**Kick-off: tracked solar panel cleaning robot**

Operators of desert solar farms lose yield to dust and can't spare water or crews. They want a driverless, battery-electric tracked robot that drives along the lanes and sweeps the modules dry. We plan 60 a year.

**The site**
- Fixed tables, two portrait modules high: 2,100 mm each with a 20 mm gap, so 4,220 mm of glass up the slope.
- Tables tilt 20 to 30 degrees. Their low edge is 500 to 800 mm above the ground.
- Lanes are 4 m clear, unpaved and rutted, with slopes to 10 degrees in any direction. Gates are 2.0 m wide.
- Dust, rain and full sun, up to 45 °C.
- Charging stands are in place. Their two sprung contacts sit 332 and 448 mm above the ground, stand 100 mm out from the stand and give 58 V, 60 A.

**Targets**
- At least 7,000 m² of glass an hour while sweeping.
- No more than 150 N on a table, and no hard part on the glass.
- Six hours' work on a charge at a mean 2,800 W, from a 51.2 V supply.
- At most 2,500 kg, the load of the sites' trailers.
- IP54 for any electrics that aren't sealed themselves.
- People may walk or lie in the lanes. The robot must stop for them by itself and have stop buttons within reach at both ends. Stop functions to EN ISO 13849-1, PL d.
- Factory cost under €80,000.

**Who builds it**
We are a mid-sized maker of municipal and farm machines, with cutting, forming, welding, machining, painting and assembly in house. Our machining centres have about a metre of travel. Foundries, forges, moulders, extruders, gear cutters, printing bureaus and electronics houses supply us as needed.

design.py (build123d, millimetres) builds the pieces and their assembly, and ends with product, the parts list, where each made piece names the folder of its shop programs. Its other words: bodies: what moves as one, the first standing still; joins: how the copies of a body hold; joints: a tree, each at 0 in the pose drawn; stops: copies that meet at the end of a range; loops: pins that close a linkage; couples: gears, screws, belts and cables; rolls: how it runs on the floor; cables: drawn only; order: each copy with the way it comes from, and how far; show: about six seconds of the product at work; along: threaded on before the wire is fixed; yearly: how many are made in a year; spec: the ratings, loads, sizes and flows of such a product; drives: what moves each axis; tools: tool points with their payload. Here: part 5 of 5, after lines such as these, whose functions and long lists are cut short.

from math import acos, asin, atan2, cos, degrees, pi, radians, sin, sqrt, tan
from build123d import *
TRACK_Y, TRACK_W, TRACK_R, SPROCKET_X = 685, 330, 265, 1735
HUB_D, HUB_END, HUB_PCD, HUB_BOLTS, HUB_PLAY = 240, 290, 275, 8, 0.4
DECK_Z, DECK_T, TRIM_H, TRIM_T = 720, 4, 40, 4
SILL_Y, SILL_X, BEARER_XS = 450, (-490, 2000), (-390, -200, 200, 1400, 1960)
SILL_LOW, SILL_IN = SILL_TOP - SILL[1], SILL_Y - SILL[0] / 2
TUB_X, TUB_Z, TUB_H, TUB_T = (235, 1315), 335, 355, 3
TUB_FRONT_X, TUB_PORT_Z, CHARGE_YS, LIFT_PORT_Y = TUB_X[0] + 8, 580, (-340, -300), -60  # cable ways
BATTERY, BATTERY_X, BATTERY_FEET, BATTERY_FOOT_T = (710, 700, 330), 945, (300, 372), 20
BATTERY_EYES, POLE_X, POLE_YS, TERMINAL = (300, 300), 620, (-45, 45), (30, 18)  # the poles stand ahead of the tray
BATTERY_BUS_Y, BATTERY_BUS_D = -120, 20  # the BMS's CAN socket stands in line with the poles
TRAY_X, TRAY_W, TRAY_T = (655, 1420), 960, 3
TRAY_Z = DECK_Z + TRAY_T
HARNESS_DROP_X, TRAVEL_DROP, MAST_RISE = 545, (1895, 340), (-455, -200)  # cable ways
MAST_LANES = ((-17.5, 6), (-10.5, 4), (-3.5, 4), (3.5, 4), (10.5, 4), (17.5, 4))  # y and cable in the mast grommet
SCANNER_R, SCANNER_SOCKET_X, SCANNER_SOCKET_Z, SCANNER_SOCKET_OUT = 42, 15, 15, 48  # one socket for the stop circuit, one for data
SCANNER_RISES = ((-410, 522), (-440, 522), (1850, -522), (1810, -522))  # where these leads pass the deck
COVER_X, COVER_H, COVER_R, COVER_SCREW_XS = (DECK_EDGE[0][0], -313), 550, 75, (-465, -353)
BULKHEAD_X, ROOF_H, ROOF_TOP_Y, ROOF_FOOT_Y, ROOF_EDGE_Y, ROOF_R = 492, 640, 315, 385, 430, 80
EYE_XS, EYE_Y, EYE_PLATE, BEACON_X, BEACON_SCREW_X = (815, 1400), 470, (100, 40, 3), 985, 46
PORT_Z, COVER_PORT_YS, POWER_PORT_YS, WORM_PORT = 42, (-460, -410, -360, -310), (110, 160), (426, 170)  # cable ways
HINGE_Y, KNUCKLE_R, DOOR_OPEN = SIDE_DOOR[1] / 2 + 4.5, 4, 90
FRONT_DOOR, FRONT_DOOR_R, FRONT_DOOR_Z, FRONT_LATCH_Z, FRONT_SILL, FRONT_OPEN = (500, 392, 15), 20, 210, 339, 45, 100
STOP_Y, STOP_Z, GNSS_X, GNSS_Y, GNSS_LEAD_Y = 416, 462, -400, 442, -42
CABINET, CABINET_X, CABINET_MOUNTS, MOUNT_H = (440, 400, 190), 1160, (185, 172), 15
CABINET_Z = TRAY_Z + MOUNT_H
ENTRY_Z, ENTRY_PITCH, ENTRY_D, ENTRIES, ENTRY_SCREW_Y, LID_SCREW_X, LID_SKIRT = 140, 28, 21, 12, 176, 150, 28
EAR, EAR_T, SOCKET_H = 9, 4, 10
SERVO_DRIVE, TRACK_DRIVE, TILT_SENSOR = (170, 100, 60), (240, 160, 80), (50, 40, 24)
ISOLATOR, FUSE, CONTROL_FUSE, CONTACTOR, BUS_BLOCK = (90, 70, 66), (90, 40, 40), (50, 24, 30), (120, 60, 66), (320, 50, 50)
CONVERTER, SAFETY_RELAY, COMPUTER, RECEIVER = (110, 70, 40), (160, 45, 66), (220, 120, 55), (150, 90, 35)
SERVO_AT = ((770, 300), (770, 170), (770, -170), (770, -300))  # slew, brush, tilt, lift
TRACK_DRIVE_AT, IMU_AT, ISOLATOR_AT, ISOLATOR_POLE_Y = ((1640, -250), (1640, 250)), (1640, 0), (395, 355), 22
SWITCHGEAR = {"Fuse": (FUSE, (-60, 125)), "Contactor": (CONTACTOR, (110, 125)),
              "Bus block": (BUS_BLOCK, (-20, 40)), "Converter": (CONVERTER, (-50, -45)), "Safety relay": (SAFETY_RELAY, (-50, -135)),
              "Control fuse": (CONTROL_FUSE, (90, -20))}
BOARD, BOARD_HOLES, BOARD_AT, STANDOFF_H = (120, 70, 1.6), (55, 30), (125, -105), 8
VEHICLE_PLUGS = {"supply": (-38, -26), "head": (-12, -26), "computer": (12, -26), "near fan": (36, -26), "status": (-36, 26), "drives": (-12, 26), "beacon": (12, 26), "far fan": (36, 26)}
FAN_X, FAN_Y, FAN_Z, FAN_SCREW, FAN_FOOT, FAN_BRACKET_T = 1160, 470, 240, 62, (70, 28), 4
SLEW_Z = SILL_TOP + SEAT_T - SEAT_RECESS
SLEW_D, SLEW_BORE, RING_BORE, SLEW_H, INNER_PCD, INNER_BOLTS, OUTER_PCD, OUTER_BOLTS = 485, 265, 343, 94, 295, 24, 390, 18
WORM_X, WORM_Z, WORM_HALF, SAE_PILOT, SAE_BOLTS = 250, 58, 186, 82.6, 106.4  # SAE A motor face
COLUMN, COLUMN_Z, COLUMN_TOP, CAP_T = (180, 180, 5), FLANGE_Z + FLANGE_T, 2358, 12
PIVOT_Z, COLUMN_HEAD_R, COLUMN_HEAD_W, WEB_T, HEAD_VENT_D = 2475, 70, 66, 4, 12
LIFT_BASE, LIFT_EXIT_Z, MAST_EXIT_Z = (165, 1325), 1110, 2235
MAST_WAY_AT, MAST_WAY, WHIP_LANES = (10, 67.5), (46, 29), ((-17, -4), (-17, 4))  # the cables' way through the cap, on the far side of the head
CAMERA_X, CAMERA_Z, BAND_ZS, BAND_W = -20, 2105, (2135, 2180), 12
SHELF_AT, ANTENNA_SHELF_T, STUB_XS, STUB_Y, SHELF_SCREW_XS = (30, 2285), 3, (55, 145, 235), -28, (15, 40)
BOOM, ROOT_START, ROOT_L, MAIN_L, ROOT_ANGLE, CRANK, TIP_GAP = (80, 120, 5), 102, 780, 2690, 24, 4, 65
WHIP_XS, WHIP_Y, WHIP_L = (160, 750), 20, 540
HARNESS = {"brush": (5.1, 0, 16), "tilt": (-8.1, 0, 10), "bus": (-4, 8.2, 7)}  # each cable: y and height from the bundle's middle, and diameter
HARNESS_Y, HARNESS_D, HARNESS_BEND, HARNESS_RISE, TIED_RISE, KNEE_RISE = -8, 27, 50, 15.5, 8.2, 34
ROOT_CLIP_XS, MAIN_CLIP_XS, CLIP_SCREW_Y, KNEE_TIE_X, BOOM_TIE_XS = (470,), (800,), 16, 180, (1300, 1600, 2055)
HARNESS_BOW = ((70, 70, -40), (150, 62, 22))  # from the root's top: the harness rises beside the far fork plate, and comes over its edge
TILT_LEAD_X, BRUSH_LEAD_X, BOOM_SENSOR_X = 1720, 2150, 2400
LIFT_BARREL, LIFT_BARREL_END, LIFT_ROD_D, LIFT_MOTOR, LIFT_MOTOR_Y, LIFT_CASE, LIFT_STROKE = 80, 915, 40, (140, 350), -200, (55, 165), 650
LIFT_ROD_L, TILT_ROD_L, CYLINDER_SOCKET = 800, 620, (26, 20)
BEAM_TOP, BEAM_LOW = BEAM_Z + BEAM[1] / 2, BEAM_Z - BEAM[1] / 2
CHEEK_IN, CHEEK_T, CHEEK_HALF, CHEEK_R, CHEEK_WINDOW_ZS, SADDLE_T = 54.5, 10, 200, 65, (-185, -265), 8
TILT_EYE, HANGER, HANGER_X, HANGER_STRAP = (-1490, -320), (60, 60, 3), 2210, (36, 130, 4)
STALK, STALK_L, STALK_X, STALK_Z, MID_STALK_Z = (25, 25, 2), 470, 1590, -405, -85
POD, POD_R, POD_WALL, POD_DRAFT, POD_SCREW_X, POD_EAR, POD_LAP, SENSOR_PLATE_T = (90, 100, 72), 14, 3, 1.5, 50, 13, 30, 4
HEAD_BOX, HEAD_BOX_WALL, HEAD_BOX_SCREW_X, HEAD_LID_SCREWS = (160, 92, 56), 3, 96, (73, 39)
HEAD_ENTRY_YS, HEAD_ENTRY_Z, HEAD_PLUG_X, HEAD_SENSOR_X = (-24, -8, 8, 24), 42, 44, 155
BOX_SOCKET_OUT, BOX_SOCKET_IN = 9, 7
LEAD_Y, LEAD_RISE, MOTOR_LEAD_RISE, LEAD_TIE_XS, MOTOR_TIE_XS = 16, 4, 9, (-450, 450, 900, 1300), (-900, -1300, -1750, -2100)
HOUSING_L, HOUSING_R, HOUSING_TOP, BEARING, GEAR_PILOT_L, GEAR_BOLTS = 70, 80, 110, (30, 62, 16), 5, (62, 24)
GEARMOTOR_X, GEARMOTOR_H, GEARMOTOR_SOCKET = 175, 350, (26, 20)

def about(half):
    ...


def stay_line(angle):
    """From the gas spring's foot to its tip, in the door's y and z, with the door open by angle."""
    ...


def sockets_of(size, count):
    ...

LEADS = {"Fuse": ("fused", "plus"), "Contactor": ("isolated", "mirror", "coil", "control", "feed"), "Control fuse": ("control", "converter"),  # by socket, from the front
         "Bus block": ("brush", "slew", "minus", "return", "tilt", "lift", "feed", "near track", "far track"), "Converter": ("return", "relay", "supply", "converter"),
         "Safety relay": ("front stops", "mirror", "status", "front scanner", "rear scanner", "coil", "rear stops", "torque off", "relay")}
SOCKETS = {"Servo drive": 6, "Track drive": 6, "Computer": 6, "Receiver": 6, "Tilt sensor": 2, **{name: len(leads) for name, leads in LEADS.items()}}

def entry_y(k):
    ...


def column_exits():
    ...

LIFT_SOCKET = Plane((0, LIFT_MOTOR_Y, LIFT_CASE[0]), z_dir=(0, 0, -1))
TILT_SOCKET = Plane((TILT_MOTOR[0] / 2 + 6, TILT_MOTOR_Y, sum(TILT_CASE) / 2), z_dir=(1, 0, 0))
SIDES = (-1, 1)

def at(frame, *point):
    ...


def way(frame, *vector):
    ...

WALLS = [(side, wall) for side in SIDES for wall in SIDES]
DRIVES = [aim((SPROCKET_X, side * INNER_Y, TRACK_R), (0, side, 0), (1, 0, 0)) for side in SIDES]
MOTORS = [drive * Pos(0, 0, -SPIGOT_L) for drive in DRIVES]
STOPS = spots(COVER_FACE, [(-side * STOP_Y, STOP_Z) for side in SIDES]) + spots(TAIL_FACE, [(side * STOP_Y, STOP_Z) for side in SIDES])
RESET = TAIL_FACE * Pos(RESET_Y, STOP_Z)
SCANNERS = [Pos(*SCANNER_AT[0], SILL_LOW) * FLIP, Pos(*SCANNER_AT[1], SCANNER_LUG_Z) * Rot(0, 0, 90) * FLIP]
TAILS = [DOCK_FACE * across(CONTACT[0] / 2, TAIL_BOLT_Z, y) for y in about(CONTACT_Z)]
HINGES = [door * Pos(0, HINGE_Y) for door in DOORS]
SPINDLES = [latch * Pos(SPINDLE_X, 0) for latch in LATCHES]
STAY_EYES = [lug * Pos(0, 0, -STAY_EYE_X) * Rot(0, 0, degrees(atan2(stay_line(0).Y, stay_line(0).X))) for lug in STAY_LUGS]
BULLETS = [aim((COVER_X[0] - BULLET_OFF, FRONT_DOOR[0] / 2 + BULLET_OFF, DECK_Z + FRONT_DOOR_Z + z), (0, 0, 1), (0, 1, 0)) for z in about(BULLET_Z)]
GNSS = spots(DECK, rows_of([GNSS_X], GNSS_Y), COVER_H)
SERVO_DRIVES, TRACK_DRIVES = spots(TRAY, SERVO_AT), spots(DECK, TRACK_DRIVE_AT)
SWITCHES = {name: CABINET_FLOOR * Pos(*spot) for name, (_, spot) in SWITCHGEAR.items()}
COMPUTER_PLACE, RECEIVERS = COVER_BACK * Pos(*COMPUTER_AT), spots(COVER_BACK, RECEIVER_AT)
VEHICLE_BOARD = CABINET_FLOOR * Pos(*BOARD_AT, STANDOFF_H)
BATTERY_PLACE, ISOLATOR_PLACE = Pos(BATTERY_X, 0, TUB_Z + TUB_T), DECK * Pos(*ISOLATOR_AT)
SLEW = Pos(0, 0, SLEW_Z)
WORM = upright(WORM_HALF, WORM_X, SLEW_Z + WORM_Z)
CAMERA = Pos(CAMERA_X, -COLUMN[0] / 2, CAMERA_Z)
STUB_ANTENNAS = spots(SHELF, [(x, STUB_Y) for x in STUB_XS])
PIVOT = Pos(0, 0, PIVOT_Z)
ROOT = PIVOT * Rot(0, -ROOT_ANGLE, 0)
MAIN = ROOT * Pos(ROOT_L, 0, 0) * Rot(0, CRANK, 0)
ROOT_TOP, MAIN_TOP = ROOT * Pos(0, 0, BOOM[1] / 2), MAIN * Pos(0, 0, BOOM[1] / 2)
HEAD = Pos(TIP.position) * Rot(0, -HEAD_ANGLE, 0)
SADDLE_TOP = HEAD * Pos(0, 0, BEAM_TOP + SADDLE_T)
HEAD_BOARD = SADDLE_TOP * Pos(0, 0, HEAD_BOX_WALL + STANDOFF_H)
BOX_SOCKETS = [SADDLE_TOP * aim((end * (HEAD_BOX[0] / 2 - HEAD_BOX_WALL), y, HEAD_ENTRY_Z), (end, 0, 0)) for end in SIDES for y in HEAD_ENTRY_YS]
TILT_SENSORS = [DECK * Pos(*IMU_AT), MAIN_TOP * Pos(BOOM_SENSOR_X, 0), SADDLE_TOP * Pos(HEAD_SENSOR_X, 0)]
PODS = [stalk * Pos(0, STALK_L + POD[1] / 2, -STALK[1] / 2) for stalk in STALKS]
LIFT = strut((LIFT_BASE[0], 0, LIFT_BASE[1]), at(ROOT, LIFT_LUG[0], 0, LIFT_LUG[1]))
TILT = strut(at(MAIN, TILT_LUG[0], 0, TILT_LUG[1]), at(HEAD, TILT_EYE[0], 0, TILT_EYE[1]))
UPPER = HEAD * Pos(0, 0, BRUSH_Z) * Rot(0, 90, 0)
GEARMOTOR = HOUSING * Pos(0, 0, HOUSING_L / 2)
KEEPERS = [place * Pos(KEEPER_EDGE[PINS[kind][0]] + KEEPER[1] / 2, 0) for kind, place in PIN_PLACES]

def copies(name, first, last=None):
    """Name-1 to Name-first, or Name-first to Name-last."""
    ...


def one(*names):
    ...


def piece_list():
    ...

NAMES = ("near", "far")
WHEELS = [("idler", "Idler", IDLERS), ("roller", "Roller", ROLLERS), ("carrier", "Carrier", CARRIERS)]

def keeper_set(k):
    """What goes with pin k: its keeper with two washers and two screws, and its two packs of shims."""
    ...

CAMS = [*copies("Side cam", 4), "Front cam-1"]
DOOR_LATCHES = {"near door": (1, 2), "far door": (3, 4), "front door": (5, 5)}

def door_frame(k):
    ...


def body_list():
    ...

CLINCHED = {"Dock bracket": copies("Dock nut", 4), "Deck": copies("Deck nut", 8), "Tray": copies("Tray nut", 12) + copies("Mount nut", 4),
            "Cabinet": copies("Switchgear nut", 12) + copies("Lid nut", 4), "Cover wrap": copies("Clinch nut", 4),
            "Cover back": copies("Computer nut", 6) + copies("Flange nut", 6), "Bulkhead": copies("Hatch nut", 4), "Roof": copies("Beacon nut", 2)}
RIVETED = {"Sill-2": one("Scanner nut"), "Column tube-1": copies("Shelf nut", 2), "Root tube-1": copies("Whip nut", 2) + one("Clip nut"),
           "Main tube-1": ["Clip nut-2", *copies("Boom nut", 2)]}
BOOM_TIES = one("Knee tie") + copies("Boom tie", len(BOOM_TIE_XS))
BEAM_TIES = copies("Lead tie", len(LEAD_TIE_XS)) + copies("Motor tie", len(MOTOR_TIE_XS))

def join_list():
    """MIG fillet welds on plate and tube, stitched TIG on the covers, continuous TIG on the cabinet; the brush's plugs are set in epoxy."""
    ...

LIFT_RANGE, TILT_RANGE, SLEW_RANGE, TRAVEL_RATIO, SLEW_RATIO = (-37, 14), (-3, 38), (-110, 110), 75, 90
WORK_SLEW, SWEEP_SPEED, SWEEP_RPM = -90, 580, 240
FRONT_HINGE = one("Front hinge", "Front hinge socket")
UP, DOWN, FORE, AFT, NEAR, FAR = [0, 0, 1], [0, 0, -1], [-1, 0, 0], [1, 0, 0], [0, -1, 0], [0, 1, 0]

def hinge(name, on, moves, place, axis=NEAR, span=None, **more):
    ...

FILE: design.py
def cylinder_joints(name, on, ends, pivot, span):
    """The hinge at a cylinder's foot and the slide of its rod, over the range of the axis that it drives."""
    foot, tip = (end.position for end in ends)
    reach = [pivot.position + (tip - pivot.position).rotate(Axis((0, 0, 0), NEAR), angle) - foot for angle in span]
    swing = [(tip - foot).get_signed_angle(r, Vector(NEAR)) for r in reach]
    return [hinge(f"{name} foot", on, f"{name} cylinder", ends[0], span=(round(swing[0]) - 1, round(swing[1]) + 1)),
            {"name": f"{name} stroke", "type": "slide", "on": f"{name} cylinder", "moves": f"{name} rod", "at": list(tip), "axis": way(ends[0], 0, 0, 1),
             "range": [round(r.length - (tip - foot).length) + spare for r, spare in zip(reach, about(2))]}]


def door_joints():
    unlatched = lambda door: {f"latch {k}": 90 for k in DOOR_LATCHES[door]}
    joints = [hinge("front door", "frame", "front door", BULLETS[0], DOWN, (0, FRONT_OPEN), after=unlatched("front door"), holds_by=FRONT_HINGE, lifts_off=True)]
    swing = max(stay_line(0).get_angle(stay_line(angle)) for angle in range(DOOR_OPEN + 1))
    for k, name in enumerate(NAMES):
        door, foot = f"{name} door", STAY_EYES[2 * k]
        joints += [hinge(door, "frame", door, HINGES[k] * Pos(0, 0, KNUCKLE_R), way(HINGES[k], -1, 0, 0), (0, DOOR_OPEN), after=unlatched(door),
                         holds_by=[f"Gas spring-{k + 1}", f"Gas spring rod-{k + 1}"]),
                   hinge(f"{name} stay foot", "frame", f"{name} stay rod", foot, way(foot, 0, 0, 1), (-1, round(swing) + 1)),
                   {"name": f"{name} stay", "type": "slide", "on": f"{name} stay rod", "moves": f"{name} stay", "at": list(foot.position), "axis": way(foot, 1, 0, 0),
                    "range": [-2, round(stay_line(DOOR_OPEN).length - stay_line(0).length, 1)]}]
    return joints + [hinge(f"latch {k}", door, f"latch {k}", SPINDLES[k - 1], way(SPINDLES[k - 1], 0, 0, 1), (0, 90), holds_by=[f"Latch-{k}", f"Latch spindle-{k}"])
                     for door, (first, last) in DOOR_LATCHES.items() for k in range(first, last + 1)]


def loop_list():
    pins = [("lift rod", "boom", LIFT[1], NEAR), ("tilt rod", "head", TILT[1], NEAR), *((f"{name} stay", f"{name} door", eye, AFT) for name, eye in zip(NAMES, STAY_EYES[1::2]))]
    return [{"between": [link, body], "at": list(place.position), "axis": axis} for link, body, place, axis in pins]


def joint_list():
    return [*(hinge(f"{name} track", "frame", f"{name} sprocket", place) for name, place in zip(NAMES, DRIVES)),
            *(hinge(f"{name} rotor", "frame", f"{name} rotor", place) for name, place in zip(NAMES, MOTORS)),
            *(hinge(f"{kind} {k}", "frame", f"{kind} {k}", place) for kind, _, places in WHEELS for k, place in enumerate(places, 1)),
            hinge("slew", "frame", "column", SLEW * Pos(0, 0, SLEW_H / 2), UP, SLEW_RANGE), hinge("worm", "frame", "worm", WORM * Pos(0, 0, WORM_HALF)),
            hinge("lift", "column", "boom", PIVOT, span=LIFT_RANGE, after={"slew": WORK_SLEW}), *cylinder_joints("lift", "column", LIFT, PIVOT, LIFT_RANGE),
            hinge("tilt", "boom", "head", HEAD, span=TILT_RANGE), *cylinder_joints("tilt", "boom", TILT, HEAD, TILT_RANGE),
            hinge("brush", "head", "brush", UPPER, way(UPPER, 0, 0, 1)), *door_joints()]


def couple_list():
    couples = [{"follows": "worm", "drive": "slew", "ratio": SLEW_RATIO, "between": one("Slew worm", "Slew ring"), "unit": True}]
    for k, name in enumerate(NAMES, 1):
        couples += [{"follows": f"{name} rotor", "drive": f"{name} track", "ratio": -TRAVEL_RATIO, "between": [f"Travel sun-{k}", f"Travel hub-{k}"], "unit": True},
                    {"follows": f"idler {k}", "drive": f"{name} track", "between": [f"Idler-{k}", f"Sprocket-{k}"], "belt": f"Track-{k}"}]
    return couples


def put(names, direction=None, travel=None):
    names = [names] if isinstance(names, str) else list(names)
    return {"put": names, **({"from": list(direction), "travel": travel} if direction else {})}


def guide(names, *path):
    """A step whose way out is several straight moves."""
    return {"put": [names] if isinstance(names, str) else list(names), "path": [list(move) for move in path]}


def group(name, *steps):
    return {"group": name, "steps": list(steps)}


def far(direction, length):
    return [length * v for v in direction]


def back(direction):
    return far(direction, -1)


def chassis_steps():
    steps = []
    for k, (side, wall) in enumerate(WALLS, 1):
        n, out = (k + 1) // 2, [0, wall, 0]
        fittings = put(copies("Lashing ring", 2 * n - 1, 2 * n), out, 60) if side == wall else put(f"Drive plate-{n}", out, 60)
        steps.append(group(f"plate {k}", put(f"Track plate-{k}"), put(copies("Guide rail", 2 * k - 1, 2 * k), back(out), 60), put(copies("Roller shelf", 3 * k - 2, 3 * k), out, 80),
                           put(copies("Guard rib", 2 * k - 1, 2 * k), out, 40), fittings))
    for n in (1, 2):
        steps.append(group(f"track frame {n}", put(f"@plate {2 * n - 1}"), put(f"Abutment-{n}", FAR, 260), put([f"Track top-{n}", f"Fork tie-{n}"], FAR, 260), put(f"@plate {2 * n}", FAR, 100)))
    return steps + [
        group("slew cradle", put("Slew seat-1"), put(copies("Bearer", 2, 3), DOWN, 40), put(copies("Slew stop", 2), UP, 40)),  # faced on the mill once it is welded
        group("dock bracket", put("Dock bracket-1"), put(CLINCHED["Dock bracket"], AFT, 20), put(one("Near dock end", "Far dock end"), AFT, 60), put("Dock back-1", AFT, 40)),
        put("@track frame 1"), put(one("Front cross member", "Rear cross member"), FAR, 100), put("@track frame 2", FAR, 100),
        put(copies("Post pad", 4), UP, 60), put(copies("Post", 4), UP, 150), put(copies("Post lug", 2), FORE, 40),
        put(copies("Sill", 2), UP, 80), put("Scanner lug-1", NEAR, 40), put(["Bearer-1", *copies("Bearer", 4, 5)], UP, 80), put("Tub-1", UP, 400), put(one("Tub front", "Tub back"), UP, 400),
        put("@slew cradle", UP, 100), put("Dock post-1", FORE, 200), put("@dock bracket", FORE, 80),
        put(copies("Sill nut", 16), UP, 30), put(RIVETED["Sill-2"], DOWN, 30), put(copies("Eye bolt", 5, 6), UP, 30),
        put([*copies("Tub grommet", 3), "Harness grommet-1"], AFT, 20), put(copies("Dock grommet", 2), NEAR, 20)]

def running_gear_steps():
    steps = []
    for n, side in enumerate(SIDES, 1):
        out, of = [0, side, 0], lambda name, count: copies(name, count * (n - 1) + 1, count * n)
        arms, screws, yoke_screws = of("Yoke arm", 2), of("Adjuster screw", 4), of("Yoke screw", 4)
        steps += [
            group(f"idler fork {n}", put([f"Idler-{n}", f"Idler shaft-{n}"]), put(arms[0], NEAR, 40), put(arms[1], FAR, 40)),
            group(f"tensioner {n}", put(f"Adjuster-{n}"), put(f"Yoke plate-{n}", FORE, 40), put(screws[:2], FORE, 40), put(f"@idler fork {n}", FORE, 60), put(yoke_screws, AFT, 40)),
            put(f"@tensioner {n}", FORE, 900), put(screws[2:], AFT, 35),
            *(put([f"Roller-{k}", f"Roller shaft-{k}"], DOWN, 150) for k in range(3 * n - 2, 3 * n + 1)), put(of("Roller bolt", 12), DOWN, 60),
            *(put([f"Carrier-{k}", f"Carrier shaft-{k}"], UP, 80) for k in (2 * n - 1, 2 * n)), put(of("Carrier shim", 4), UP, 60),
            put(of("Carrier bolt", 4)[::2], NEAR, 40), put(of("Carrier bolt", 4)[1::2], FAR, 40),
            put([f"Travel spindle-{n}", f"Travel hub-{n}", f"Travel sun-{n}"], out, 300), put(of("Spindle screw", HUB_BOLTS), back(out), 50),
            put(f"Sprocket-{n}", out, 220), put(of("Sprocket screw", HUB_BOLTS), out, 60),
            put([f"Travel motor-{n}", f"Travel rotor-{n}"], back(out), 70), guide(of("Motor screw", 4), far(out, -330), far(AFT, 600))]
    return steps


def electric_steps():
    return [
        group("battery", put("Battery-1"), put(copies("Eye bolt", 7, 10), UP, 30)), put("@battery", UP, 420), put(copies("Battery screw", 4), DOWN, 30),
        group("dock", put("Dock plate-1"), put(copies("Contact strip", 2), FORE, 60), put(copies("Contact screw", 4), FORE, 40), put(copies("Contact nut", 4), AFT, 30),
              put(copies("Lug bolt", 2), FAR, 30), put(copies("Lug washer", 2), NEAR, 30), put(copies("Lug nut", 2), NEAR, 30)),
        put("@dock", FORE, 50), put(copies("Dock washer", 4), FORE, 30), put(copies("Dock screw", 4), FORE, 30), put(copies("Scanner", 2), DOWN, 30),
        group("deck", put("Deck-1"), put(CLINCHED["Deck"], DOWN, 20), put("Side trim-1", NEAR, 40), put("Side trim-2", FAR, 40), put("Front trim-1", FORE, 40), put("Rear trim-1", AFT, 40),
              put([*copies("Deck grommet", 2), *copies("Scanner grommet", 4), "Mast grommet-1"], UP, 20)),
        group("tray", put("Tray-1"), put(CLINCHED["Tray"], DOWN, 20)),
        put("@deck", UP, 100), put("@tray", UP, 40), put(copies("Deck screw", 16), UP, 30),
        put([*copies("Servo drive", 4), *copies("Track drive", 2), *one("Tilt sensor", "Isolator")], UP, 40), put(copies("Unit screw", 16), UP, 100),
        put(copies("Rubber mount", 4), UP, 30),
        group("cabinet", put("Cabinet-1"), put("Cabinet end-1", FORE, 20), put("Cabinet end-2", AFT, 20),
              put(copies("Standoff", 4) + copies("Switchgear nut", 12), DOWN, 20), put(copies("Entry nut", 2), AFT, 20), put(copies("Entry nut", 3, 4), FORE, 20),
              put(copies("Lid nut", 2), FAR, 20), put(copies("Lid nut", 3, 4), NEAR, 20), put(one(*SWITCHGEAR), UP, 220), put(copies("Switchgear screw", 12), UP, 220),
              put("Vehicle board-1", UP, 220), put(copies("Board screw", 4), UP, 220), put("Entry plate-1", FORE, 20), put(copies("Entry screw", 2), FORE, 20),
              put("Entry plate-2", AFT, 20), put(copies("Entry screw", 3, 4), AFT, 20)),
        group("lid", put("Cabinet lid-1"), put("Lid seal-1", DOWN, 40)),
        put("@cabinet", UP, 120), put(copies("Cabinet screw", 4), UP, 220), put("@lid", UP, 50), put(copies("Lid screw", 2), NEAR, 20), put(copies("Lid screw", 3, 4), FAR, 20),
        group("fan 1", put("Fan bracket-1"), put("Fan-1", NEAR, 30), put(copies("Fan screw", 4), FAR, 20)),
        group("fan 2", put("Fan bracket-2"), put("Fan-2", FAR, 30), put(copies("Fan screw", 5, 8), NEAR, 20)),
        put("@fan 1", UP, 250), put("@fan 2", UP, 250), put(copies("Bracket screw", 4), UP, 30)]


def column_steps():
    return [
        put(one("Slew housing", "Slew ring", "Slew worm"), UP, 120), guide(copies("Slew bolt", INNER_BOLTS), far(DOWN, 150), far(FORE, 100), far(NEAR, 1200)),
        put(one("Slew motor", "Slew rotor"), FAR, 80), put(copies("Slew motor screw", 2), FAR, 40),
        group("column foot", put("Column flange-1"), put("Column foot-1", UP, 40), put(copies("Gusset", 4), UP, 240)),  # faced on the mill once it is welded
        group("column head", put("Column cap-1"), put(copies("Column cheek", 2), UP, 60), put("Column boss-1", NEAR, 160), put("Column web-1", UP, 200)),  # bored likewise
        group("column", put("@column foot"), put("Column tube-1", UP, 40), put("Column doubler-1", AFT, 40), put(copies("Column lug", 2), AFT, 60), put("@column head", UP, 40),
              put("Bush-1", NEAR, 60), put("Bush-2", FAR, 60), put("Cap grommet-1", UP, 200), put(RIVETED["Column tube-1"], NEAR, 30),
              put(["Antenna shelf-1", *copies("Column grommet", 2)], NEAR, 30), put(copies("Shelf screw", 2), NEAR, 60), put(copies("Stub antenna", 3), UP, 60), put(copies("Stub nut", 3), DOWN, 60),
              put(one("Camera", "Camera dome"), NEAR, 60), {"put": copies("Band clamp", 2), "in_place": "opened"}),
        put("@column", UP, 150), guide(copies("Column bolt", OUTER_BOLTS // 2), far(UP, 70), far(FAR, 900)),
        guide(copies("Column bolt", OUTER_BOLTS // 2 + 1, OUTER_BOLTS), far(UP, 70), far(NEAR, 900))]


def latch_steps(door, out):
    """A door's latches: the case from outside, the rest from behind."""
    of = lambda name: copies(name, *DOOR_LATCHES[door])
    first, last = DOOR_LATCHES[door]
    return [*(put([case, spindle], out, 40) for case, spindle in zip(of("Latch"), of("Latch spindle"))),
            *(guide(names, far(out, -60), far(DOWN, 420)) for names in (of("Latch stirrup"), of("Stirrup screw"), CAMS[first - 1:last], of("Cam washer"), of("Cam screw")))]


def cover_steps():
    sides, fittings = [], []
    for n, (name, side) in enumerate(zip(NAMES, SIDES), 1):
        out, ends, inward = [0, side, 0], (2 * n - 1, 2 * n), [side, 0, 0]
        sides.append(group(f"{name} door", put(f"Side door-{n}"), put(door_frame(n)[2:], back(out), 40), put(door_frame(n)[:2], back(out), 60)))
        sides.append(group(f"{name} side", put(f"{name.title()} hood side-1"), put(copies("Clinch nut", 6 * n - 1, 6 * n + 4), UP, 20),
                           put(copies("Roof nut", 4 * n - 3, 4 * n), DOWN, 20), put([f"Notch rim-{n}", f"Hood flange-{n}"], back(out), 60), put(f"@{name} door", out, 60),
                           put([f"Hinge-{n}", f"Hinge leaf-{n}"], out, 30), put(f"Stay lug-{n}", back(out), 60)))
        from_below = (far(out, -60), far(DOWN, 420))
        fittings += [guide([f"Gas spring-{n}", f"Gas spring rod-{n}", *copies("Stay stud", *ends)], far(inward, 20), *from_below),
                     guide(copies("Stay nut", *ends), far(inward, -20), *from_below), *latch_steps(f"{name} door", out)]
    return [
        *sides, group("bulkhead", put("Bulkhead-1"), put(CLINCHED["Bulkhead"], AFT, 20)),
        group("hood", put("@near side"), put("@bulkhead", FAR, 250), put("Hood hoop-1", FAR, 250), put("@far side", FAR, 250),
              put("Tail wrap-1", AFT, 40), put("Tail panel-1", AFT, 40), put("Tail trim-1", AFT, 120), *fittings,
              put(copies("Eye bolt", 4), UP, 30), put(copies("Eye plate", 4), DOWN, 30), put(copies("Eye nut", 4), DOWN, 30),
              put(["Hatch-1", *copies("Power grommet", 2), *copies("Sheet grommet", 5)], FORE, 30), put(copies("Hatch screw", 4), FORE, 30),
              *(put([f"Stop guard-{k}", f"Stop button-{k}"], AFT, 60) for k in (3, 4)), put("Reset button-1", AFT, 60), guide(copies("Stop nut", 3, 5), far(FORE, 60), far(DOWN, 520))),
        put("@hood", UP, 4000), guide(copies("Cover screw", 5, 10), far(DOWN, 60), far(NEAR, 400)), guide(copies("Cover screw", 11, 16), far(DOWN, 60), far(FAR, 400)),
        group("roof", put("Roof-1"), put(CLINCHED["Roof"], DOWN, 20), put(one("Beacon base", "Beacon lens"), UP, 30), put(copies("Beacon screw", 2), UP, 30)),
        put("@roof", UP, 100), put(copies("Roof screw", 8), UP, 30),
        group("front door", put("Front door-1"), put("Door rim-1", AFT, 30), put("Door rim-2", AFT, 30), put(copies("Front hinge socket", 2), FAR, 20)),
        group("cover back", put("Cover back-1"), put(copies("Computer nut", 6), AFT, 20), put(copies("Flange nut", 6), FORE, 20)),
        group("front cover", put("Cover wrap-1"), put(CLINCHED["Cover wrap"], UP, 20), put("Cover front-1", FORE, 40), put(copies("Front hinge", 2), FORE, 20), put("@cover back", AFT, 40),
              put(copies("Sheet grommet", 6, 9), AFT, 20), put(copies("Lead grommet", 2), UP, 20),
              put(one("Computer", "Satellite receiver", "Radio"), FORE, 260), put(copies("Computer screw", 6), FORE, 220),
              *(put([f"Stop guard-{k}", f"Stop button-{k}"], FORE, 60) for k in (1, 2)), guide(copies("Stop nut", 2), far(AFT, 60), far(DOWN, 520)),
              put(copies("Satellite antenna", 2), UP, 30), put(copies("Antenna nut", 2), DOWN, 600),
              guide("@front door", far(UP, 22), far(FORE, 60)), *latch_steps("front door", FORE)),
        put("@front cover", FORE, 260), put(copies("Cover screw", 4), DOWN, 30),
        *(guide(copies(name, 3 * n - 2, 3 * n), far(AFT, 60), far(NEAR, 80 * side), far(UP, 600)) for n, side in enumerate(SIDES, 1) for name in ("Flange washer", "Flange screw")),
        {"put": copies("Track", 2), "in_place": "opened"}]


def pin_steps(k, name):
    """The shims are picked to the gap as it was welded, and slide in from the fork's open end."""
    keeper, *rest = keeper_set(k)
    washers, screws, shims, toward = rest[:2], rest[2:4], rest[4:], way(KEEPERS[k - 1], 1, 0, 0)
    return [put(shims, toward if name == "Head pin-1" else back(toward), 90), put(name, NEAR, 160), put(keeper, toward, 20), put(washers, NEAR, 30), put(screws, NEAR, 30)]


def arm_steps():
    root, root_up, main, main_up = way(ROOT, 1, 0, 0), way(ROOT, 0, 0, 1), way(MAIN, 1, 0, 0), way(MAIN, 0, 0, 1)
    along, up = way(HEAD, 1, 0, 0), way(HEAD, 0, 0, 1)
    sides = lambda name, first=1: [put(f"{name}-{first}", NEAR, 60), put(f"{name}-{first + 1}", FAR, 60)]
    return [
        # These three weldments fit the mill, and are bored in line before they join the long tubes.
        group("boom root", put("Root tube-1"), put("Boom cap-1", back(root), 30), *sides("Fork plate")),
        group("tip fork", put("Tip boss-1"), *sides("Tip plate")),
        group("head yoke", put("Saddle-1"), put(copies("Head cheek", 2), up, 60)),
        group("boom", put("@boom root"), put("Main tube-1", main, 60), put("Boom cap-2", main, 30), *sides("Knee plate"), *sides("Tilt lug"), put("@tip fork", main, 300), *sides("Bush", 3),
              put(RIVETED["Root tube-1"], root_up, 30), put([*RIVETED["Main tube-1"], "Grease nipple-2"], main_up, 40),
              put([*copies("Whip antenna", 2), "Harness clip-1"], root_up, 30), put("Clip screw-1", root_up, 30),
              put(["Harness clip-2", "Tilt sensor-2"], main_up, 30), put(["Clip screw-2", *copies("Boom screw", 2)], main_up, 50)),
        put("@boom", root, 200), *pin_steps(1, "Boom pin-1"), put("Grease nipple-1", NEAR, 30),
        guide([*one("Lift cylinder", "Lift rod"), *copies("Lift ball", 2)], far(way(LIFT[0], 1, 0, 0), 110), far(NEAR, 900)), *pin_steps(3, "Cylinder pin-1"), *pin_steps(4, "Cylinder pin-2"),
        *(group(f"coupling {k}", put(f"Coupling plug-{k}"), put(f"Coupling-{k}", back(along), 80)) for k in (1, 2)),
        group("lower roller", put("Core-1"), put("Bristles-1", along, 2200), put("@coupling 1", back(along), 100), put("Middle stub-1", along, 140),
              put(["Core screw-2", "Core screw-3"], NEAR, 120), put(["Core screw-1", "Core screw-4"], FAR, 120)),
        group("upper roller", put("Core-2"), put("Bristles-2", along, 2200), put("@coupling 2", back(along), 140), put("End stub-1", along, 100),
              put(["Core screw-6", "Core screw-7"], NEAR, 120), put(["Core screw-5", "Core screw-8"], FAR, 120)),
        group("drive end", put("Drive stub-1"), put("Drive housing-1", back(along), 150), put(one("Bearing inner ring", "Bearing outer ring"), back(along), 100), put(copies("Key", 2), back(up), 20)),
        group("brush", put("@lower roller"), put(one("Pillow block", "Bearing insert"), along, 140), put("Key-3", back(up), 20), put("@upper roller", along, 120),
              put(["Pillow block-2", "Bearing insert-2"], along, 80), put(copies("Set screw", 2), back(up), 160), put("@drive end", back(along), 80)),
        group("head box", put("Head box-1"), guide(copies("Box socket", 4), far(along, 20), far(up, 40)), guide(copies("Box socket", 5, 8), far(along, -20), far(up, 40)),
              put(copies("Socket nut", 4), back(along), 20), put(copies("Socket nut", 5, 8), along, 20)),
        group("head", put("Beam-1"), put("Beam cap-1", back(along), 30), put("Beam cap-2", along, 30), put("@head yoke", up, 30), *sides("Head lug"),
              put(one("Drive hanger", "Middle hanger", "End hanger"), back(up), 60), *sides("Hanger strap"), put([*copies("Hanger foot", 2), "Middle foot-1"], back(up), 30),
              put(copies("Stalk", 6)[::2], NEAR, 60), put(copies("Stalk", 6)[1::2], FAR, 60), put(copies("Sensor plate", 6), back(up), 30),
              put(copies("Ultrasonic sensor", 6), back(up), 60), put(copies("Sensor nut", 6), up, 60), put(copies("Pod", 6), up, 60), put(copies("Pod screw", 12), up, 90),
              put("@head box", up, 480), put("Tilt sensor-3", up, 480), put(copies("Saddle screw", 4), up, 480), put("Head board-1", up, 480),
              put(copies("Head board screw", 4), up, 480), put("Head seal-1", up, 420), put("Head lid-1", up, 420), put(copies("Head lid screw", 4), up, 420),
              put("@brush", back(up), 200), put(copies("Block washer", 4), back(up), 200), put(copies("Block bolt", 4), back(up), 200), put([*copies("Block nut", 4), *copies("Housing screw", 2)], up, 40),
              put(one("Brush motor", "Brush motor shaft"), back(along), 100), put(copies("Brush motor screw", 4), back(along), 40)),
        put(one("Tilt cylinder", "Tilt rod", "Tilt ball", "Short ball"), back(main_up), 200), *pin_steps(5, "Cylinder pin-3"),
        guide("@head", far(back(up), 200), far(NEAR, 1500)), *pin_steps(2, "Head pin-1"), *pin_steps(6, "Short pin-1"),
        {"put": [*BOOM_TIES, *BEAM_TIES, *copies("Stalk tie", 6)], "in_place": "tied"}]



def on(body, frame, *points):
    """Corners of a route, given in frame, that move with body."""
    return [(body, Vector(at(frame, *point))) for point in points]


def fixed(*points):
    return [("frame", Vector(point)) for point in points]


def cable(d, route, finish="black rubber"):
    """A cable along route. Its corners are bent to a radius of 3.1 diameters, or to the radius that they name."""
    ways = [(b[1] - a[1]).normalized() for a, b in zip(route, route[1:])]
    through = [(*route[0], ways[0])]
    for (body, corner, *bend), before, after in zip(route[1:], ways, ways[1:]):
        reach = max([3.1 * d, *bend]) * tan(radians(before.get_angle(after)) / 2)
        through += [(body, corner - before * reach, before), (body, corner + after * reach, after)]
    through.append((*route[-1], ways[-1]))
    kept = [b for a, b in zip([None, *through], through) if a is None or (b[1] - a[1]).length > 0.5]
    return {"d": d, "finish": finish, "through": [[body, [round(v, 1) for v in point], [round(v, 3) for v in heading]] for body, point, heading in kept]}


def socket(place, size, kind, k, out, body="frame"):
    """From a unit's socket k to a corner out from it."""
    x, top = sockets_of(size, SOCKETS[kind])[k][0], size[2] + SOCKET_H
    return on(body, place, (x, 0, top), (x, 0, top + out))


def raised(start, z):
    return fixed(start, (*start[:2], z))


def top_socket(place, size, kind, k, z):
    return socket(place, size, kind, k, z - place.position.Z - size[2] - SOCKET_H)


ENTRY_LEVEL, LOW_PORT, POLE_Z = CABINET_Z + ENTRY_Z, DECK_Z + PORT_Z, BATTERY_PLACE.position.Z + BATTERY[2] + TERMINAL[1]
HOP_LEVEL, MOTOR_LEVEL = ENTRY_LEVEL - 40, ENTRY_LEVEL + 40
ENTRY_WAYS = {-1: ("lift", "tilt", "front stops", "front scanner", "computer", "minus", "head", "plus", "fused", "isolated", "brush", "slew"),  # front and rear, from the near side
              1: ("rear stops", "near fan", "rear scanner", "torque off", "drives", "near track", None, "far track", None, "beacon", None, "far fan")}
LAYERS = {90: ("brush", "far fan", "front stops", "head"), 100: ("computer", "relay", "slew"), 120: ("front scanner", "supply"), 125: ("fused",), 150: ("control",),
          160: ("coil",), 170: ("minus",), 175: ("tilt",), 180: ("isolated",), 185: ("beacon", "rear scanner")}  # leads that pass under or over the others in the cabinet
AXES = ("slew", "brush", "tilt", "lift")


def ends(lead):
    """A lead's ends in the cabinet, each from its socket up to the height at which it runs."""
    z = CABINET_Z + next((height for height, leads in LAYERS.items() if lead in leads), ENTRY_Z)
    found = [top_socket(SWITCHES[name], SWITCHGEAR[name][0], name, leads.index(lead), z) for name, leads in LEADS.items() if lead in leads]
    return found + ([raised(at(VEHICLE_BOARD, *VEHICLE_PLUGS[lead], BOARD[2]), z)] if lead in VEHICLE_PLUGS else [])


def link(lead):
    """From one unit in the cabinet to another."""
    first, last = ends(lead)
    return first + last[::-1]


def out_of_cabinet(lead, run=42, *then):
    """Through its way in the entry frame, straight on by run, and then to corners (run, height)."""
    end, ways = next((end, ways) for end, ways in ENTRY_WAYS.items() if lead in ways)
    corners = ((-30, ENTRY_LEVEL), (run, ENTRY_LEVEL), *then)
    return ends(lead)[0] + fixed(*((CABINET_X + end * (CABINET[0] / 2 + x), entry_y(ways.index(lead)), z) for x, z in corners))


def servo(n, k, z=HOP_LEVEL):
    """Its sockets, from the front: motor, two for the bus, two for torque off, supply."""
    return top_socket(SERVO_DRIVES[n], SERVO_DRIVE, "Servo drive", k, z)


def traction(n, k, z=HOP_LEVEL):
    """Its sockets, from the front: supply, two for the bus, two for torque off, motor."""
    return top_socket(TRACK_DRIVES[n], TRACK_DRIVE, "Track drive", k, z)


def along_deck(y, run=80):
    """Through the bulkhead and the front cover's back, and on by run."""
    return fixed((BULKHEAD_X + 40, y, LOW_PORT), (COVER_X[1] - run, y, LOW_PORT))


def to_front_cover(lead, y, run=80):
    return out_of_cabinet(lead, 70) + fixed((POLE_X - 20, y, ENTRY_LEVEL)) + along_deck(y, run)


def from_scanner(n, k, z):
    """From scanner n's socket k, for the stop circuit or for data, and up through the deck to z."""
    x, rise = -SIDES[k] * SCANNER_SOCKET_X, SCANNER_RISES[2 * n + k]
    return on("frame", SCANNERS[n], *((x, -SCANNER_SOCKET_OUT - out, SCANNER_SOCKET_Z) for out in (0, 24))) + fixed((*rise, SILL_LOW + 20), (*rise, z))


def power_cables():
    red, poles = "#c8402a rubber", [raised((POLE_X, y, POLE_Z), ENTRY_LEVEL) for y in POLE_YS]

    def to_isolator(lead, x, y):
        """Down to its port in the bulkhead, and round to its socket, before which it runs straight for the length of a plug and its stroke."""
        return (out_of_cabinet(lead, 250) + fixed((BULKHEAD_X + 90, y, LOW_PORT), (ISOLATOR_AT[0] + x, y, LOW_PORT))
                + on("frame", ISOLATOR_PLACE, (x, -ISOLATOR[1] / 2 - SOCKET_H, PORT_Z)))
    cables = [cable(16, out_of_cabinet("plus") + poles[1][::-1], red), cable(16, out_of_cabinet("minus") + poles[0][::-1]), cable(16, link("feed"), red),
              *(cable(16, to_isolator(*way_in), red) for way_in in zip(("fused", "isolated"), about(ISOLATOR_POLE_Y), POWER_PORT_YS)),
              *(cable(5, link(lead)) for lead in ("control", "converter", "return")),
              *(cable(13, out_of_cabinet(axis) + servo(n, 5, ENTRY_LEVEL)[::-1]) for n, axis in enumerate(AXES))]
    for n, (side, name) in enumerate(zip(SIDES, NAMES)):
        drop = (TRAVEL_DROP[0], side * TRAVEL_DROP[1])
        cables += [cable(20, out_of_cabinet(f"{name} track", 100) + traction(n, 0, ENTRY_LEVEL)[::-1]),
                   cable(22, traction(n, 5, MOTOR_LEVEL) + fixed((*drop, MOTOR_LEVEL), (*drop, TRACK_R), (SPROCKET_X + 85, drop[1], TRACK_R)))]
    worm_port = (WORM_X, WORM_PORT[0], DECK_Z + WORM_PORT[1])
    cables.append(cable(10, servo(0, 0, worm_port[2]) + fixed((BULKHEAD_X + 60, *worm_port[1:]), worm_port, (*worm_port[:2], SLEW_Z + WORM_Z + 55))))
    for tail, y, sag, rise, finish in zip(TAILS[::-1], CHARGE_YS, ((-340, -320, 190), (-360, -280, 215)), ((-25, -350), (10, -300)), ("#e0603c rubber", "#77777a rubber")):
        inlet = (y, TUB_PORT_Z)
        cables.append(cable(14, on("frame", tail, (0, 0, 15), (0, 0, 100)) + fixed(sag, (*rise, sag[2]), (*rise, TUB_PORT_Z), (TUB_X[0] - 60, *inlet), (BATTERY_X - BATTERY[0] / 2 - TERMINAL[1], *inlet)), finish))
    return cables


def drive_chains():
    """The bus and the two torque-off channels run from drive to drive, each in a cable of its own. The bus ends on the battery."""
    level = ENTRY_LEVEL - 30
    inclinometer = lambda k: top_socket(TILT_SENSORS[0], TILT_SENSOR, "Tilt sensor", k, level)
    past_cabinet = lambda side: fixed(*((x, side * (SERVO_AT[0][1] + 60), HOP_LEVEL) for x in (TRAY_X[1] + 100, SERVO_AT[0][0])))
    bus = [(out_of_cabinet("drives", 30, (70, level)), inclinometer(0)), (inclinometer(1), traction(0, 2, level)), (traction(0, 1), traction(1, 1)), (traction(1, 2) + past_cabinet(1), servo(0, 1)),
           *((servo(n, 2 - n % 2), servo(n + 1, 2 - n % 2)) for n in range(3)), (servo(3, 1), raised((POLE_X, BATTERY_BUS_Y, POLE_Z), HOP_LEVEL))]
    stop = [(out_of_cabinet("torque off", 30, (70, MOTOR_LEVEL)), traction(1, 3, MOTOR_LEVEL)), (traction(1, 4), traction(0, 4)), (traction(0, 3) + past_cabinet(-1), servo(3, 4)),
            *((servo(n, 3 + n % 2), servo(n + 1, 3 + n % 2)) for n in range(3))]
    return [cable(6, a + b[::-1], finish) for chain, finish in ((bus, "black rubber"), (stop, "#e3c020 rubber")) for a, b in chain]


def stop_cables():
    button = lambda place, y: on("frame", place, (y, 0, -100), (y, 0, -40))
    routes = [to_front_cover("front stops", COVER_PORT_YS[0]) + button(STOPS[0], 5), button(STOPS[0], -5)[::-1] + button(STOPS[1], 0),
              out_of_cabinet("rear stops", 25, (60, MOTOR_LEVEL)) + button(STOPS[2], -5), button(STOPS[2], 5)[::-1] + button(RESET, -5), button(RESET, 5)[::-1] + button(STOPS[3], 0),
              to_front_cover("front scanner", COVER_PORT_YS[2], 105) + from_scanner(0, 0, LOW_PORT)[::-1],
              out_of_cabinet("rear scanner", 70) + fixed((TRAY_X[1] + 160, -SILL_Y, ENTRY_LEVEL)) + from_scanner(1, 0, ENTRY_LEVEL)[::-1]]
    return [cable(6, route, "#e3c020 rubber") for route in routes]


def control_cables():
    beacon = (BEACON_X, 0, DECK_Z + ROOF_H)
    cables = [cable(6, link(lead)) for lead in ("supply", "relay", "status", "coil", "mirror")]
    for side, name in zip(SIDES, NAMES):
        corner = (FAN_X + 320, side * (FAN_Y + 25), TRAY_Z + FAN_Z)
        cables.append(cable(6, out_of_cabinet(f"{name} fan") + fixed(corner, (FAN_X + 75, *corner[1:]))))
    cables.append(cable(6, out_of_cabinet("beacon") + fixed((TRAY_X[1], 0, beacon[2] - 200), (*beacon[:2], beacon[2] - 100), beacon)))
    computer = lambda k, out=45: socket(COMPUTER_PLACE, COMPUTER, "Computer", k, out)
    receiver = lambda n, k, out=65: socket(RECEIVERS[n], RECEIVER, "Receiver", k, out)
    cables.append(cable(8, to_front_cover("computer", COVER_PORT_YS[3]) + computer(5)[::-1]))
    cables.append(cable(6, from_scanner(0, 1, LOW_PORT + 40) + computer(0)[::-1]))
    cables.append(cable(6, from_scanner(1, 1, LOW_PORT) + fixed((TRAY_X[0], SCANNER_RISES[3][1], LOW_PORT)) + along_deck(COVER_PORT_YS[1], 115)
                        + fixed((COVER_X[1] - 115, COVER_PORT_YS[3], LOW_PORT + 50)) + computer(3, 60)[::-1]))
    cables += [cable(6, computer(k) + receiver(n, end)[::-1]) for n, (k, end) in enumerate(((1, 5), (2, 0)))]
    for n, antenna in enumerate(GNSS):
        cables.append(cable(5, on("frame", antenna, (0, GNSS_LEAD_Y, 68), (0, GNSS_LEAD_Y, -110 - 20 * n)) + receiver(0, 3 - n)[::-1]))

    def down_mast(x, y, lane):
        """Down the column and through the slew bore, then forward and up into the front cover."""
        rise, level = (MAST_RISE[0], MAST_RISE[1] + MAST_LANES[lane][0]), TUB_PORT_Z + 7 * lane
        return on("column", Pos(), (x, y, LIFT_BASE[1])) + fixed((x, y, level), (*rise, level), (*rise, DECK_Z + 140 - 15 * lane))
    hole_x, wall = column_exits()[1][0], -COLUMN[1] / 2
    cables.append(cable(6, on("column", CAMERA, (0, -68, 70), (0, -68, MAST_EXIT_Z - CAMERA_Z - 6)) + on("column", Pos(), (hole_x, wall - 25, MAST_EXIT_Z - 6), (hole_x, -62, MAST_EXIT_Z - 6))
                        + down_mast(-20, -62, 0) + computer(4, 90)[::-1]))
    for n, stub_place in enumerate(STUB_ANTENNAS):
        x, z, dip = hole_x + 5 * (n - 1), MAST_EXIT_Z + 3, -72 - 6 * n
        cables.append(cable(4, on("column", stub_place, (0, 0, -45), (0, 0, dip)) + on("column", Pos(), (x + 16, wall - 45, SHELF_AT[1] + dip), (x, wall - 20, z), (x, -50, z))
                            + down_mast(x - 40, -45, 1 + n) + receiver(1, 5 - n)[::-1]))
    for n, (x, lane) in enumerate(zip(WHIP_XS, WHIP_LANES)):
        start = [(x - 10, WHIP_Y, 4), (x - 50, WHIP_Y + 14 * n, 4), *[(WHIP_XS[0] - 40, WHIP_Y + 14, 4)] * n, (50, 2 * WHIP_Y + 10 * n, 36)]
        cables.append(cable(4, on("boom", ROOT_TOP, *start) + on("column", Pos(*MAST_WAY_AT), (*lane, PIVOT_Z + 75), (*lane, COLUMN_TOP - 40))
                            + down_mast(-50, 10 + 7 * n, 4 + n) + receiver(1, 2 - n)[::-1]))
    return cables


def to_bore(y):
    """Down ahead of the battery, through the tub's front, and in a hanging loop to the slew bore. The loop and the column take the twist of the slew."""
    bight_x, bight_z = 160, TUB_PORT_Z - 155
    return fixed((HARNESS_DROP_X, y, TUB_PORT_Z), (bight_x, y, TUB_PORT_Z), (bight_x, y, bight_z), (0, max(y, -45), bight_z))


def harness(name, last):
    """A cable's lane in the bundle, from the tub to last on the main tube. Held at the column's cap and at the first clip, it bows between them as the boom lifts."""
    (root_clip,), (main_clip,), (y, out, _) = ROOT_CLIP_XS, MAIN_CLIP_XS, HARNESS[name]
    middle = lambda *points: [(x, HARNESS_Y, z) for x, z in points]
    line = (to_bore(HARNESS_Y) + on("column", Pos(), (0, HARNESS_Y, LIFT_BASE[1]), (*MAST_WAY_AT, CAMERA_Z), (*MAST_WAY_AT, COLUMN_TOP + 40))
            + on("boom", ROOT_TOP, *HARNESS_BOW, *middle((root_clip - 70, HARNESS_RISE), (root_clip + 40, HARNESS_RISE), (ROOT_L, KNEE_RISE)))
            + on("boom", MAIN_TOP, *middle((KNEE_TIE_X - 30, TIED_RISE), (KNEE_TIE_X + 30, TIED_RISE), (main_clip - 200, HARNESS_RISE), (main_clip + 40, HARNESS_RISE),
                                           (BOOM_TIE_XS[0] - 30, TIED_RISE), (last, TIED_RISE))))
    ways = [(b - a).normalized() for (_, a), (_, b) in zip(line, line[1:])]
    return [(body, point + Vector(0, y, 0) + Vector(-before.Z - after.Z, 0, before.X + after.X) * (out / (1 + before.dot(after))), HARNESS_BEND)
            for (body, point), before, after in zip(line, [ways[0], *ways], [*ways, ways[-1]])]

def arm_cables():
    from_servo = lambda n: servo(n, 0, MOTOR_LEVEL) + fixed((HARNESS_DROP_X, SERVO_AT[n][1], MOTOR_LEVEL))
    plugged = lambda body, end, plane: on(body, end * plane.location, (0, 0, CYLINDER_SOCKET[1] + 80), (0, 0, CYLINDER_SOCKET[1]))
    inclinometer = lambda n, k, body: socket(TILT_SENSORS[n], TILT_SENSOR, "Tilt sensor", k, 26, body)
    into_box = lambda end, k, run=45: on("head", BOX_SOCKETS[2 * (end + 1) + k], *((0, 0, HEAD_BOX_WALL + z) for z in (run, BOX_SOCKET_OUT)))
    lay, lead, top, aside = BEAM_TOP + MOTOR_LEAD_RISE, BEAM_TOP + LEAD_RISE, BOOM[1] / 2 + HARNESS_RISE, BOOM[0] / 2 + 20
    cables = [
        cable(14, from_servo(3) + to_bore(LIFT_PORT_Y) + on("column", Pos(), (0, -45, LIFT_EXIT_Z), (0, LIFT_MOTOR_Y, LIFT_EXIT_Z)) + plugged("lift cylinder", LIFT[0], LIFT_SOCKET)),
        cable(HARNESS["tilt"][2], from_servo(2) + harness("tilt", TILT_LEAD_X - 90) + on("boom", MAIN, (TILT_LEAD_X, -aside, top), (TILT_LEAD_X, -aside, -210))
              + plugged("tilt cylinder", TILT[0], TILT_SOCKET)),
        cable(HARNESS["brush"][2], from_servo(1) + harness("brush", BRUSH_LEAD_X - 80) + on("boom", MAIN, (BRUSH_LEAD_X + 20, aside + 20, top), (BRUSH_LEAD_X + 20, aside + 20, -120), (BRUSH_LEAD_X + 20, 0, -210))
              + on("boom", HEAD, (-330, 0, lay + 30))  # hangs free as far as the first tie
              + on("head", HEAD, (MOTOR_TIE_XS[0] + 60, 0, lay), (-HANGER_X - HOUSING_L / 2 - GEARMOTOR_X, 0, lay)) + on("head", GEARMOTOR, (-GEARMOTOR_H - GEARMOTOR_SOCKET[1], 0, GEARMOTOR_X))),
        cable(HARNESS["bus"][2], out_of_cabinet("head") + fixed((HARNESS_DROP_X, HARNESS_Y, ENTRY_LEVEL)) + harness("bus", BOOM_SENSOR_X - 200)
              + on("boom", MAIN_TOP, (BOOM_SENSOR_X - 70, 0, TILT_SENSOR[2] + SOCKET_H + 26)) + inclinometer(1, 0, "boom")[::-1]),
        cable(6, inclinometer(1, 1, "boom") + on("boom", MAIN_TOP, (MAIN_L - 120, -22, 25)) + on("head", HEAD, (110, -20, 100), (125, -8, -150)) + into_box(1, 1)),
        cable(5, inclinometer(2, 0, "head") + on("head", SADDLE_TOP, (HEAD_SENSOR_X - 40, 24, 85)) + into_box(1, 2, 28))]
    for n, pod in enumerate(PODS):
        side, row = SIDES[n % 2], n // 2 - 1
        route = on("head", pod, (0, -10, STALK[1] + LEAD_RISE), (0, 45 - STALK_L - POD[1] / 2, STALK[1] + LEAD_RISE))
        if row:
            route += on("head", HEAD, (row * STALK_X, side * 48, lead), (row * STALK_X, side * LEAD_Y, lead), (row * 320, side * LEAD_Y, lead)) + into_box(row, 3 * (n % 2), 130)
        else:
            route += on("head", HEAD, (-60, side * 90, MID_STALK_Z + 16), (-60, side * 90, CHEEK_WINDOW_ZS[0]), (-60, side * 8, CHEEK_WINDOW_ZS[0]), (-125, side * 8, -230)) + into_box(-1, 1 + n % 2)
        cables.append(cable(5, route))
    for place, (x, y) in zip(BOX_SOCKETS, ((end * HEAD_PLUG_X, y) for end in SIDES for y in HEAD_ENTRY_YS)):
        cables.append(cable(4, on("head", place, (0, 0, -BOX_SOCKET_IN)) + on("head", SADDLE_TOP, (x, y, HEAD_ENTRY_Z)) + on("head", HEAD_BOARD, (x, y, BOARD[2]))))
    return cables


product = {
    "name": "Tracked solar panel cleaning robot",
    "yearly": 60,
    "pieces": piece_list(),
    "bodies": body_list(),
    "joins": join_list(),
    "joints": joint_list(),
    "stops": [{"joint": "front door", "at": FRONT_OPEN, "between": FRONT_HINGE}],
    "loops": loop_list(),
    "couples": couple_list(),
    "rolls": {"along": FORE, "wheels": [["near track", "Sprocket-1"], ["far track", "Sprocket-2"]]},  # it runs on its tracks, which circulate and turn the rollers
    "drives": [
        *({"joint": f"{name} track", "by": [f"Travel motor-{k}", f"Travel rotor-{k}"], "rated": 645, "peak": 1500, "speed": 240, "brake": True} for k, name in enumerate(NAMES, 1)),
        {"joint": "slew", "by": one("Slew motor", "Slew rotor"), "rated": 1600, "peak": 3000, "speed": 12, "brake": True},  # 36 N m at the worm, which gives 45 times that
        {"joint": "lift", "by": one("Lift cylinder", "Lift rod"), "rated": 6400, "peak": 12800, "speed": 5, "brake": True},  # 12 kN on its shortest arm, 0.54 m
        {"joint": "tilt", "by": one("Tilt cylinder", "Tilt rod"), "rated": 800, "peak": 1600, "speed": 8, "brake": True},  # 4 kN on its shortest arm, 0.2 m
        {"joint": "brush", "by": one("Brush motor", "Brush motor shaft"), "rated": 43, "peak": 100, "speed": 1800}],
    "tools": [{"on": "Beam-1", "at": at(UPPER, 0, 0, 0), "payload_kg": 10}],  # the bristles' reaction and the dust that they carry
    # 51.2 V, 250 A: battery, fuse, isolator, contactor and fused block, in 70 mm2, d16. All power cables have 90 C insulation, and are rated here in air at 50 C.
    #   The block feeds two track drives (80 A, 200 A peak; fuse 100 A; 2 x 25 mm2 for 120 A, d20) and four servo drives (40 A, 100 A peak; fuse 40 A;
    #   2 x 6 mm2 for 52 A, d13). The converter is fed ahead of the contactor, through the 10 A control fuse. The battery's plugs are reached through the hatch.
    # Charge, 58 V 60 A, in 16 mm2, d14: the dock's strips, which the battery keeps dead until a charger meets them. Each lead's tinned ring lug is bolted
    #   straight onto the strip's copper tail; the lugs and all plugs are left out
    # 24 V, 10 A: the converter feeds the safety relay, which feeds both scanners, and the vehicle board. The board passes 24 V, each branch by a fuse of its own, and CAN
    #   to the computer, which serves receiver, radio and camera (d8); to the boom's inclinometer (d7) and on to the head board (d6); and to the chassis inclinometer,
    #   the drives and last the battery's BMS (d6), from which the computer reads charge, current and warnings.
    # Travel motors with brakes and encoders: a track drive each, by a hybrid cable d22. Slew motor, brake and encoder: servo drive 1, d10.
    # Through the slew bore, each plugged at both ends: brush motor with Hall sensors, servo drive 2, d16; tilt and lift motors with brakes, encoders and
    #   end switches, servo drives 3 and 4, d10 and d14.
    # Six ultrasonic sensors and the head's inclinometer: inputs of the head board, d5. Fans and beacon: switched outputs of the vehicle board, d6.
    # Stop circuit, d6: the front pair of stop buttons, the rear pair and each scanner have a two-channel input of the safety relay. By two pulse-tested
    #   channels that pass no board, it opens both torque-off inputs of all six drives; all brakes then close. The vehicle board only reads its status.
    #   A stop button also drops the contactor, and latches. The reset button clears that, whatever the scanners see, if the mirror contact shows the contactor open.
    #   A scanner doesn't latch: the contactor stays in, and the drives are freed 2 s after its protective field is clear, so also once the resetter has stepped away.
    # Scanners: their layers reach from level to 40 degrees down, and so see a person who lies in the lane. The track drives' safe speed outputs come back in the
    #   torque-off cable, and by them the relay picks the fields: for changing rows, for sweeping, or at 0.1 m/s or less one that leaves out the dock's outline.
    #   Each scanner sends its warning field and its points to the computer (Ethernet, d6), which stops gently before the protective field is reached, and docks by them.
    "cables": power_cables() + drive_chains() + stop_cables() + control_cables() + arm_cables(),
    "order": chassis_steps() + running_gear_steps() + electric_steps() + column_steps() + cover_steps() + arm_steps(),
    "show": [{"move": {"slew": WORK_SLEW}, "seconds": 1.5}, {"move": {"lift": -22, "tilt": 25, "brush": 360}, "seconds": 1.5},
             {"move": {"roll": 2 * SWEEP_SPEED, "brush": 360 + 2 * 6 * SWEEP_RPM}, "seconds": 2, "steady": True}, {"move": {"lift": 0, "tilt": 0}, "seconds": 1.2}],
    "spec": {"grams": 1800000,
             "volts": 51.2, "watts": 2800, "run_hours": 6,
             "ip": 54},  # of the cabinet and the head box; the units outside them are sealed, and the hood only keeps off rain and sun
}
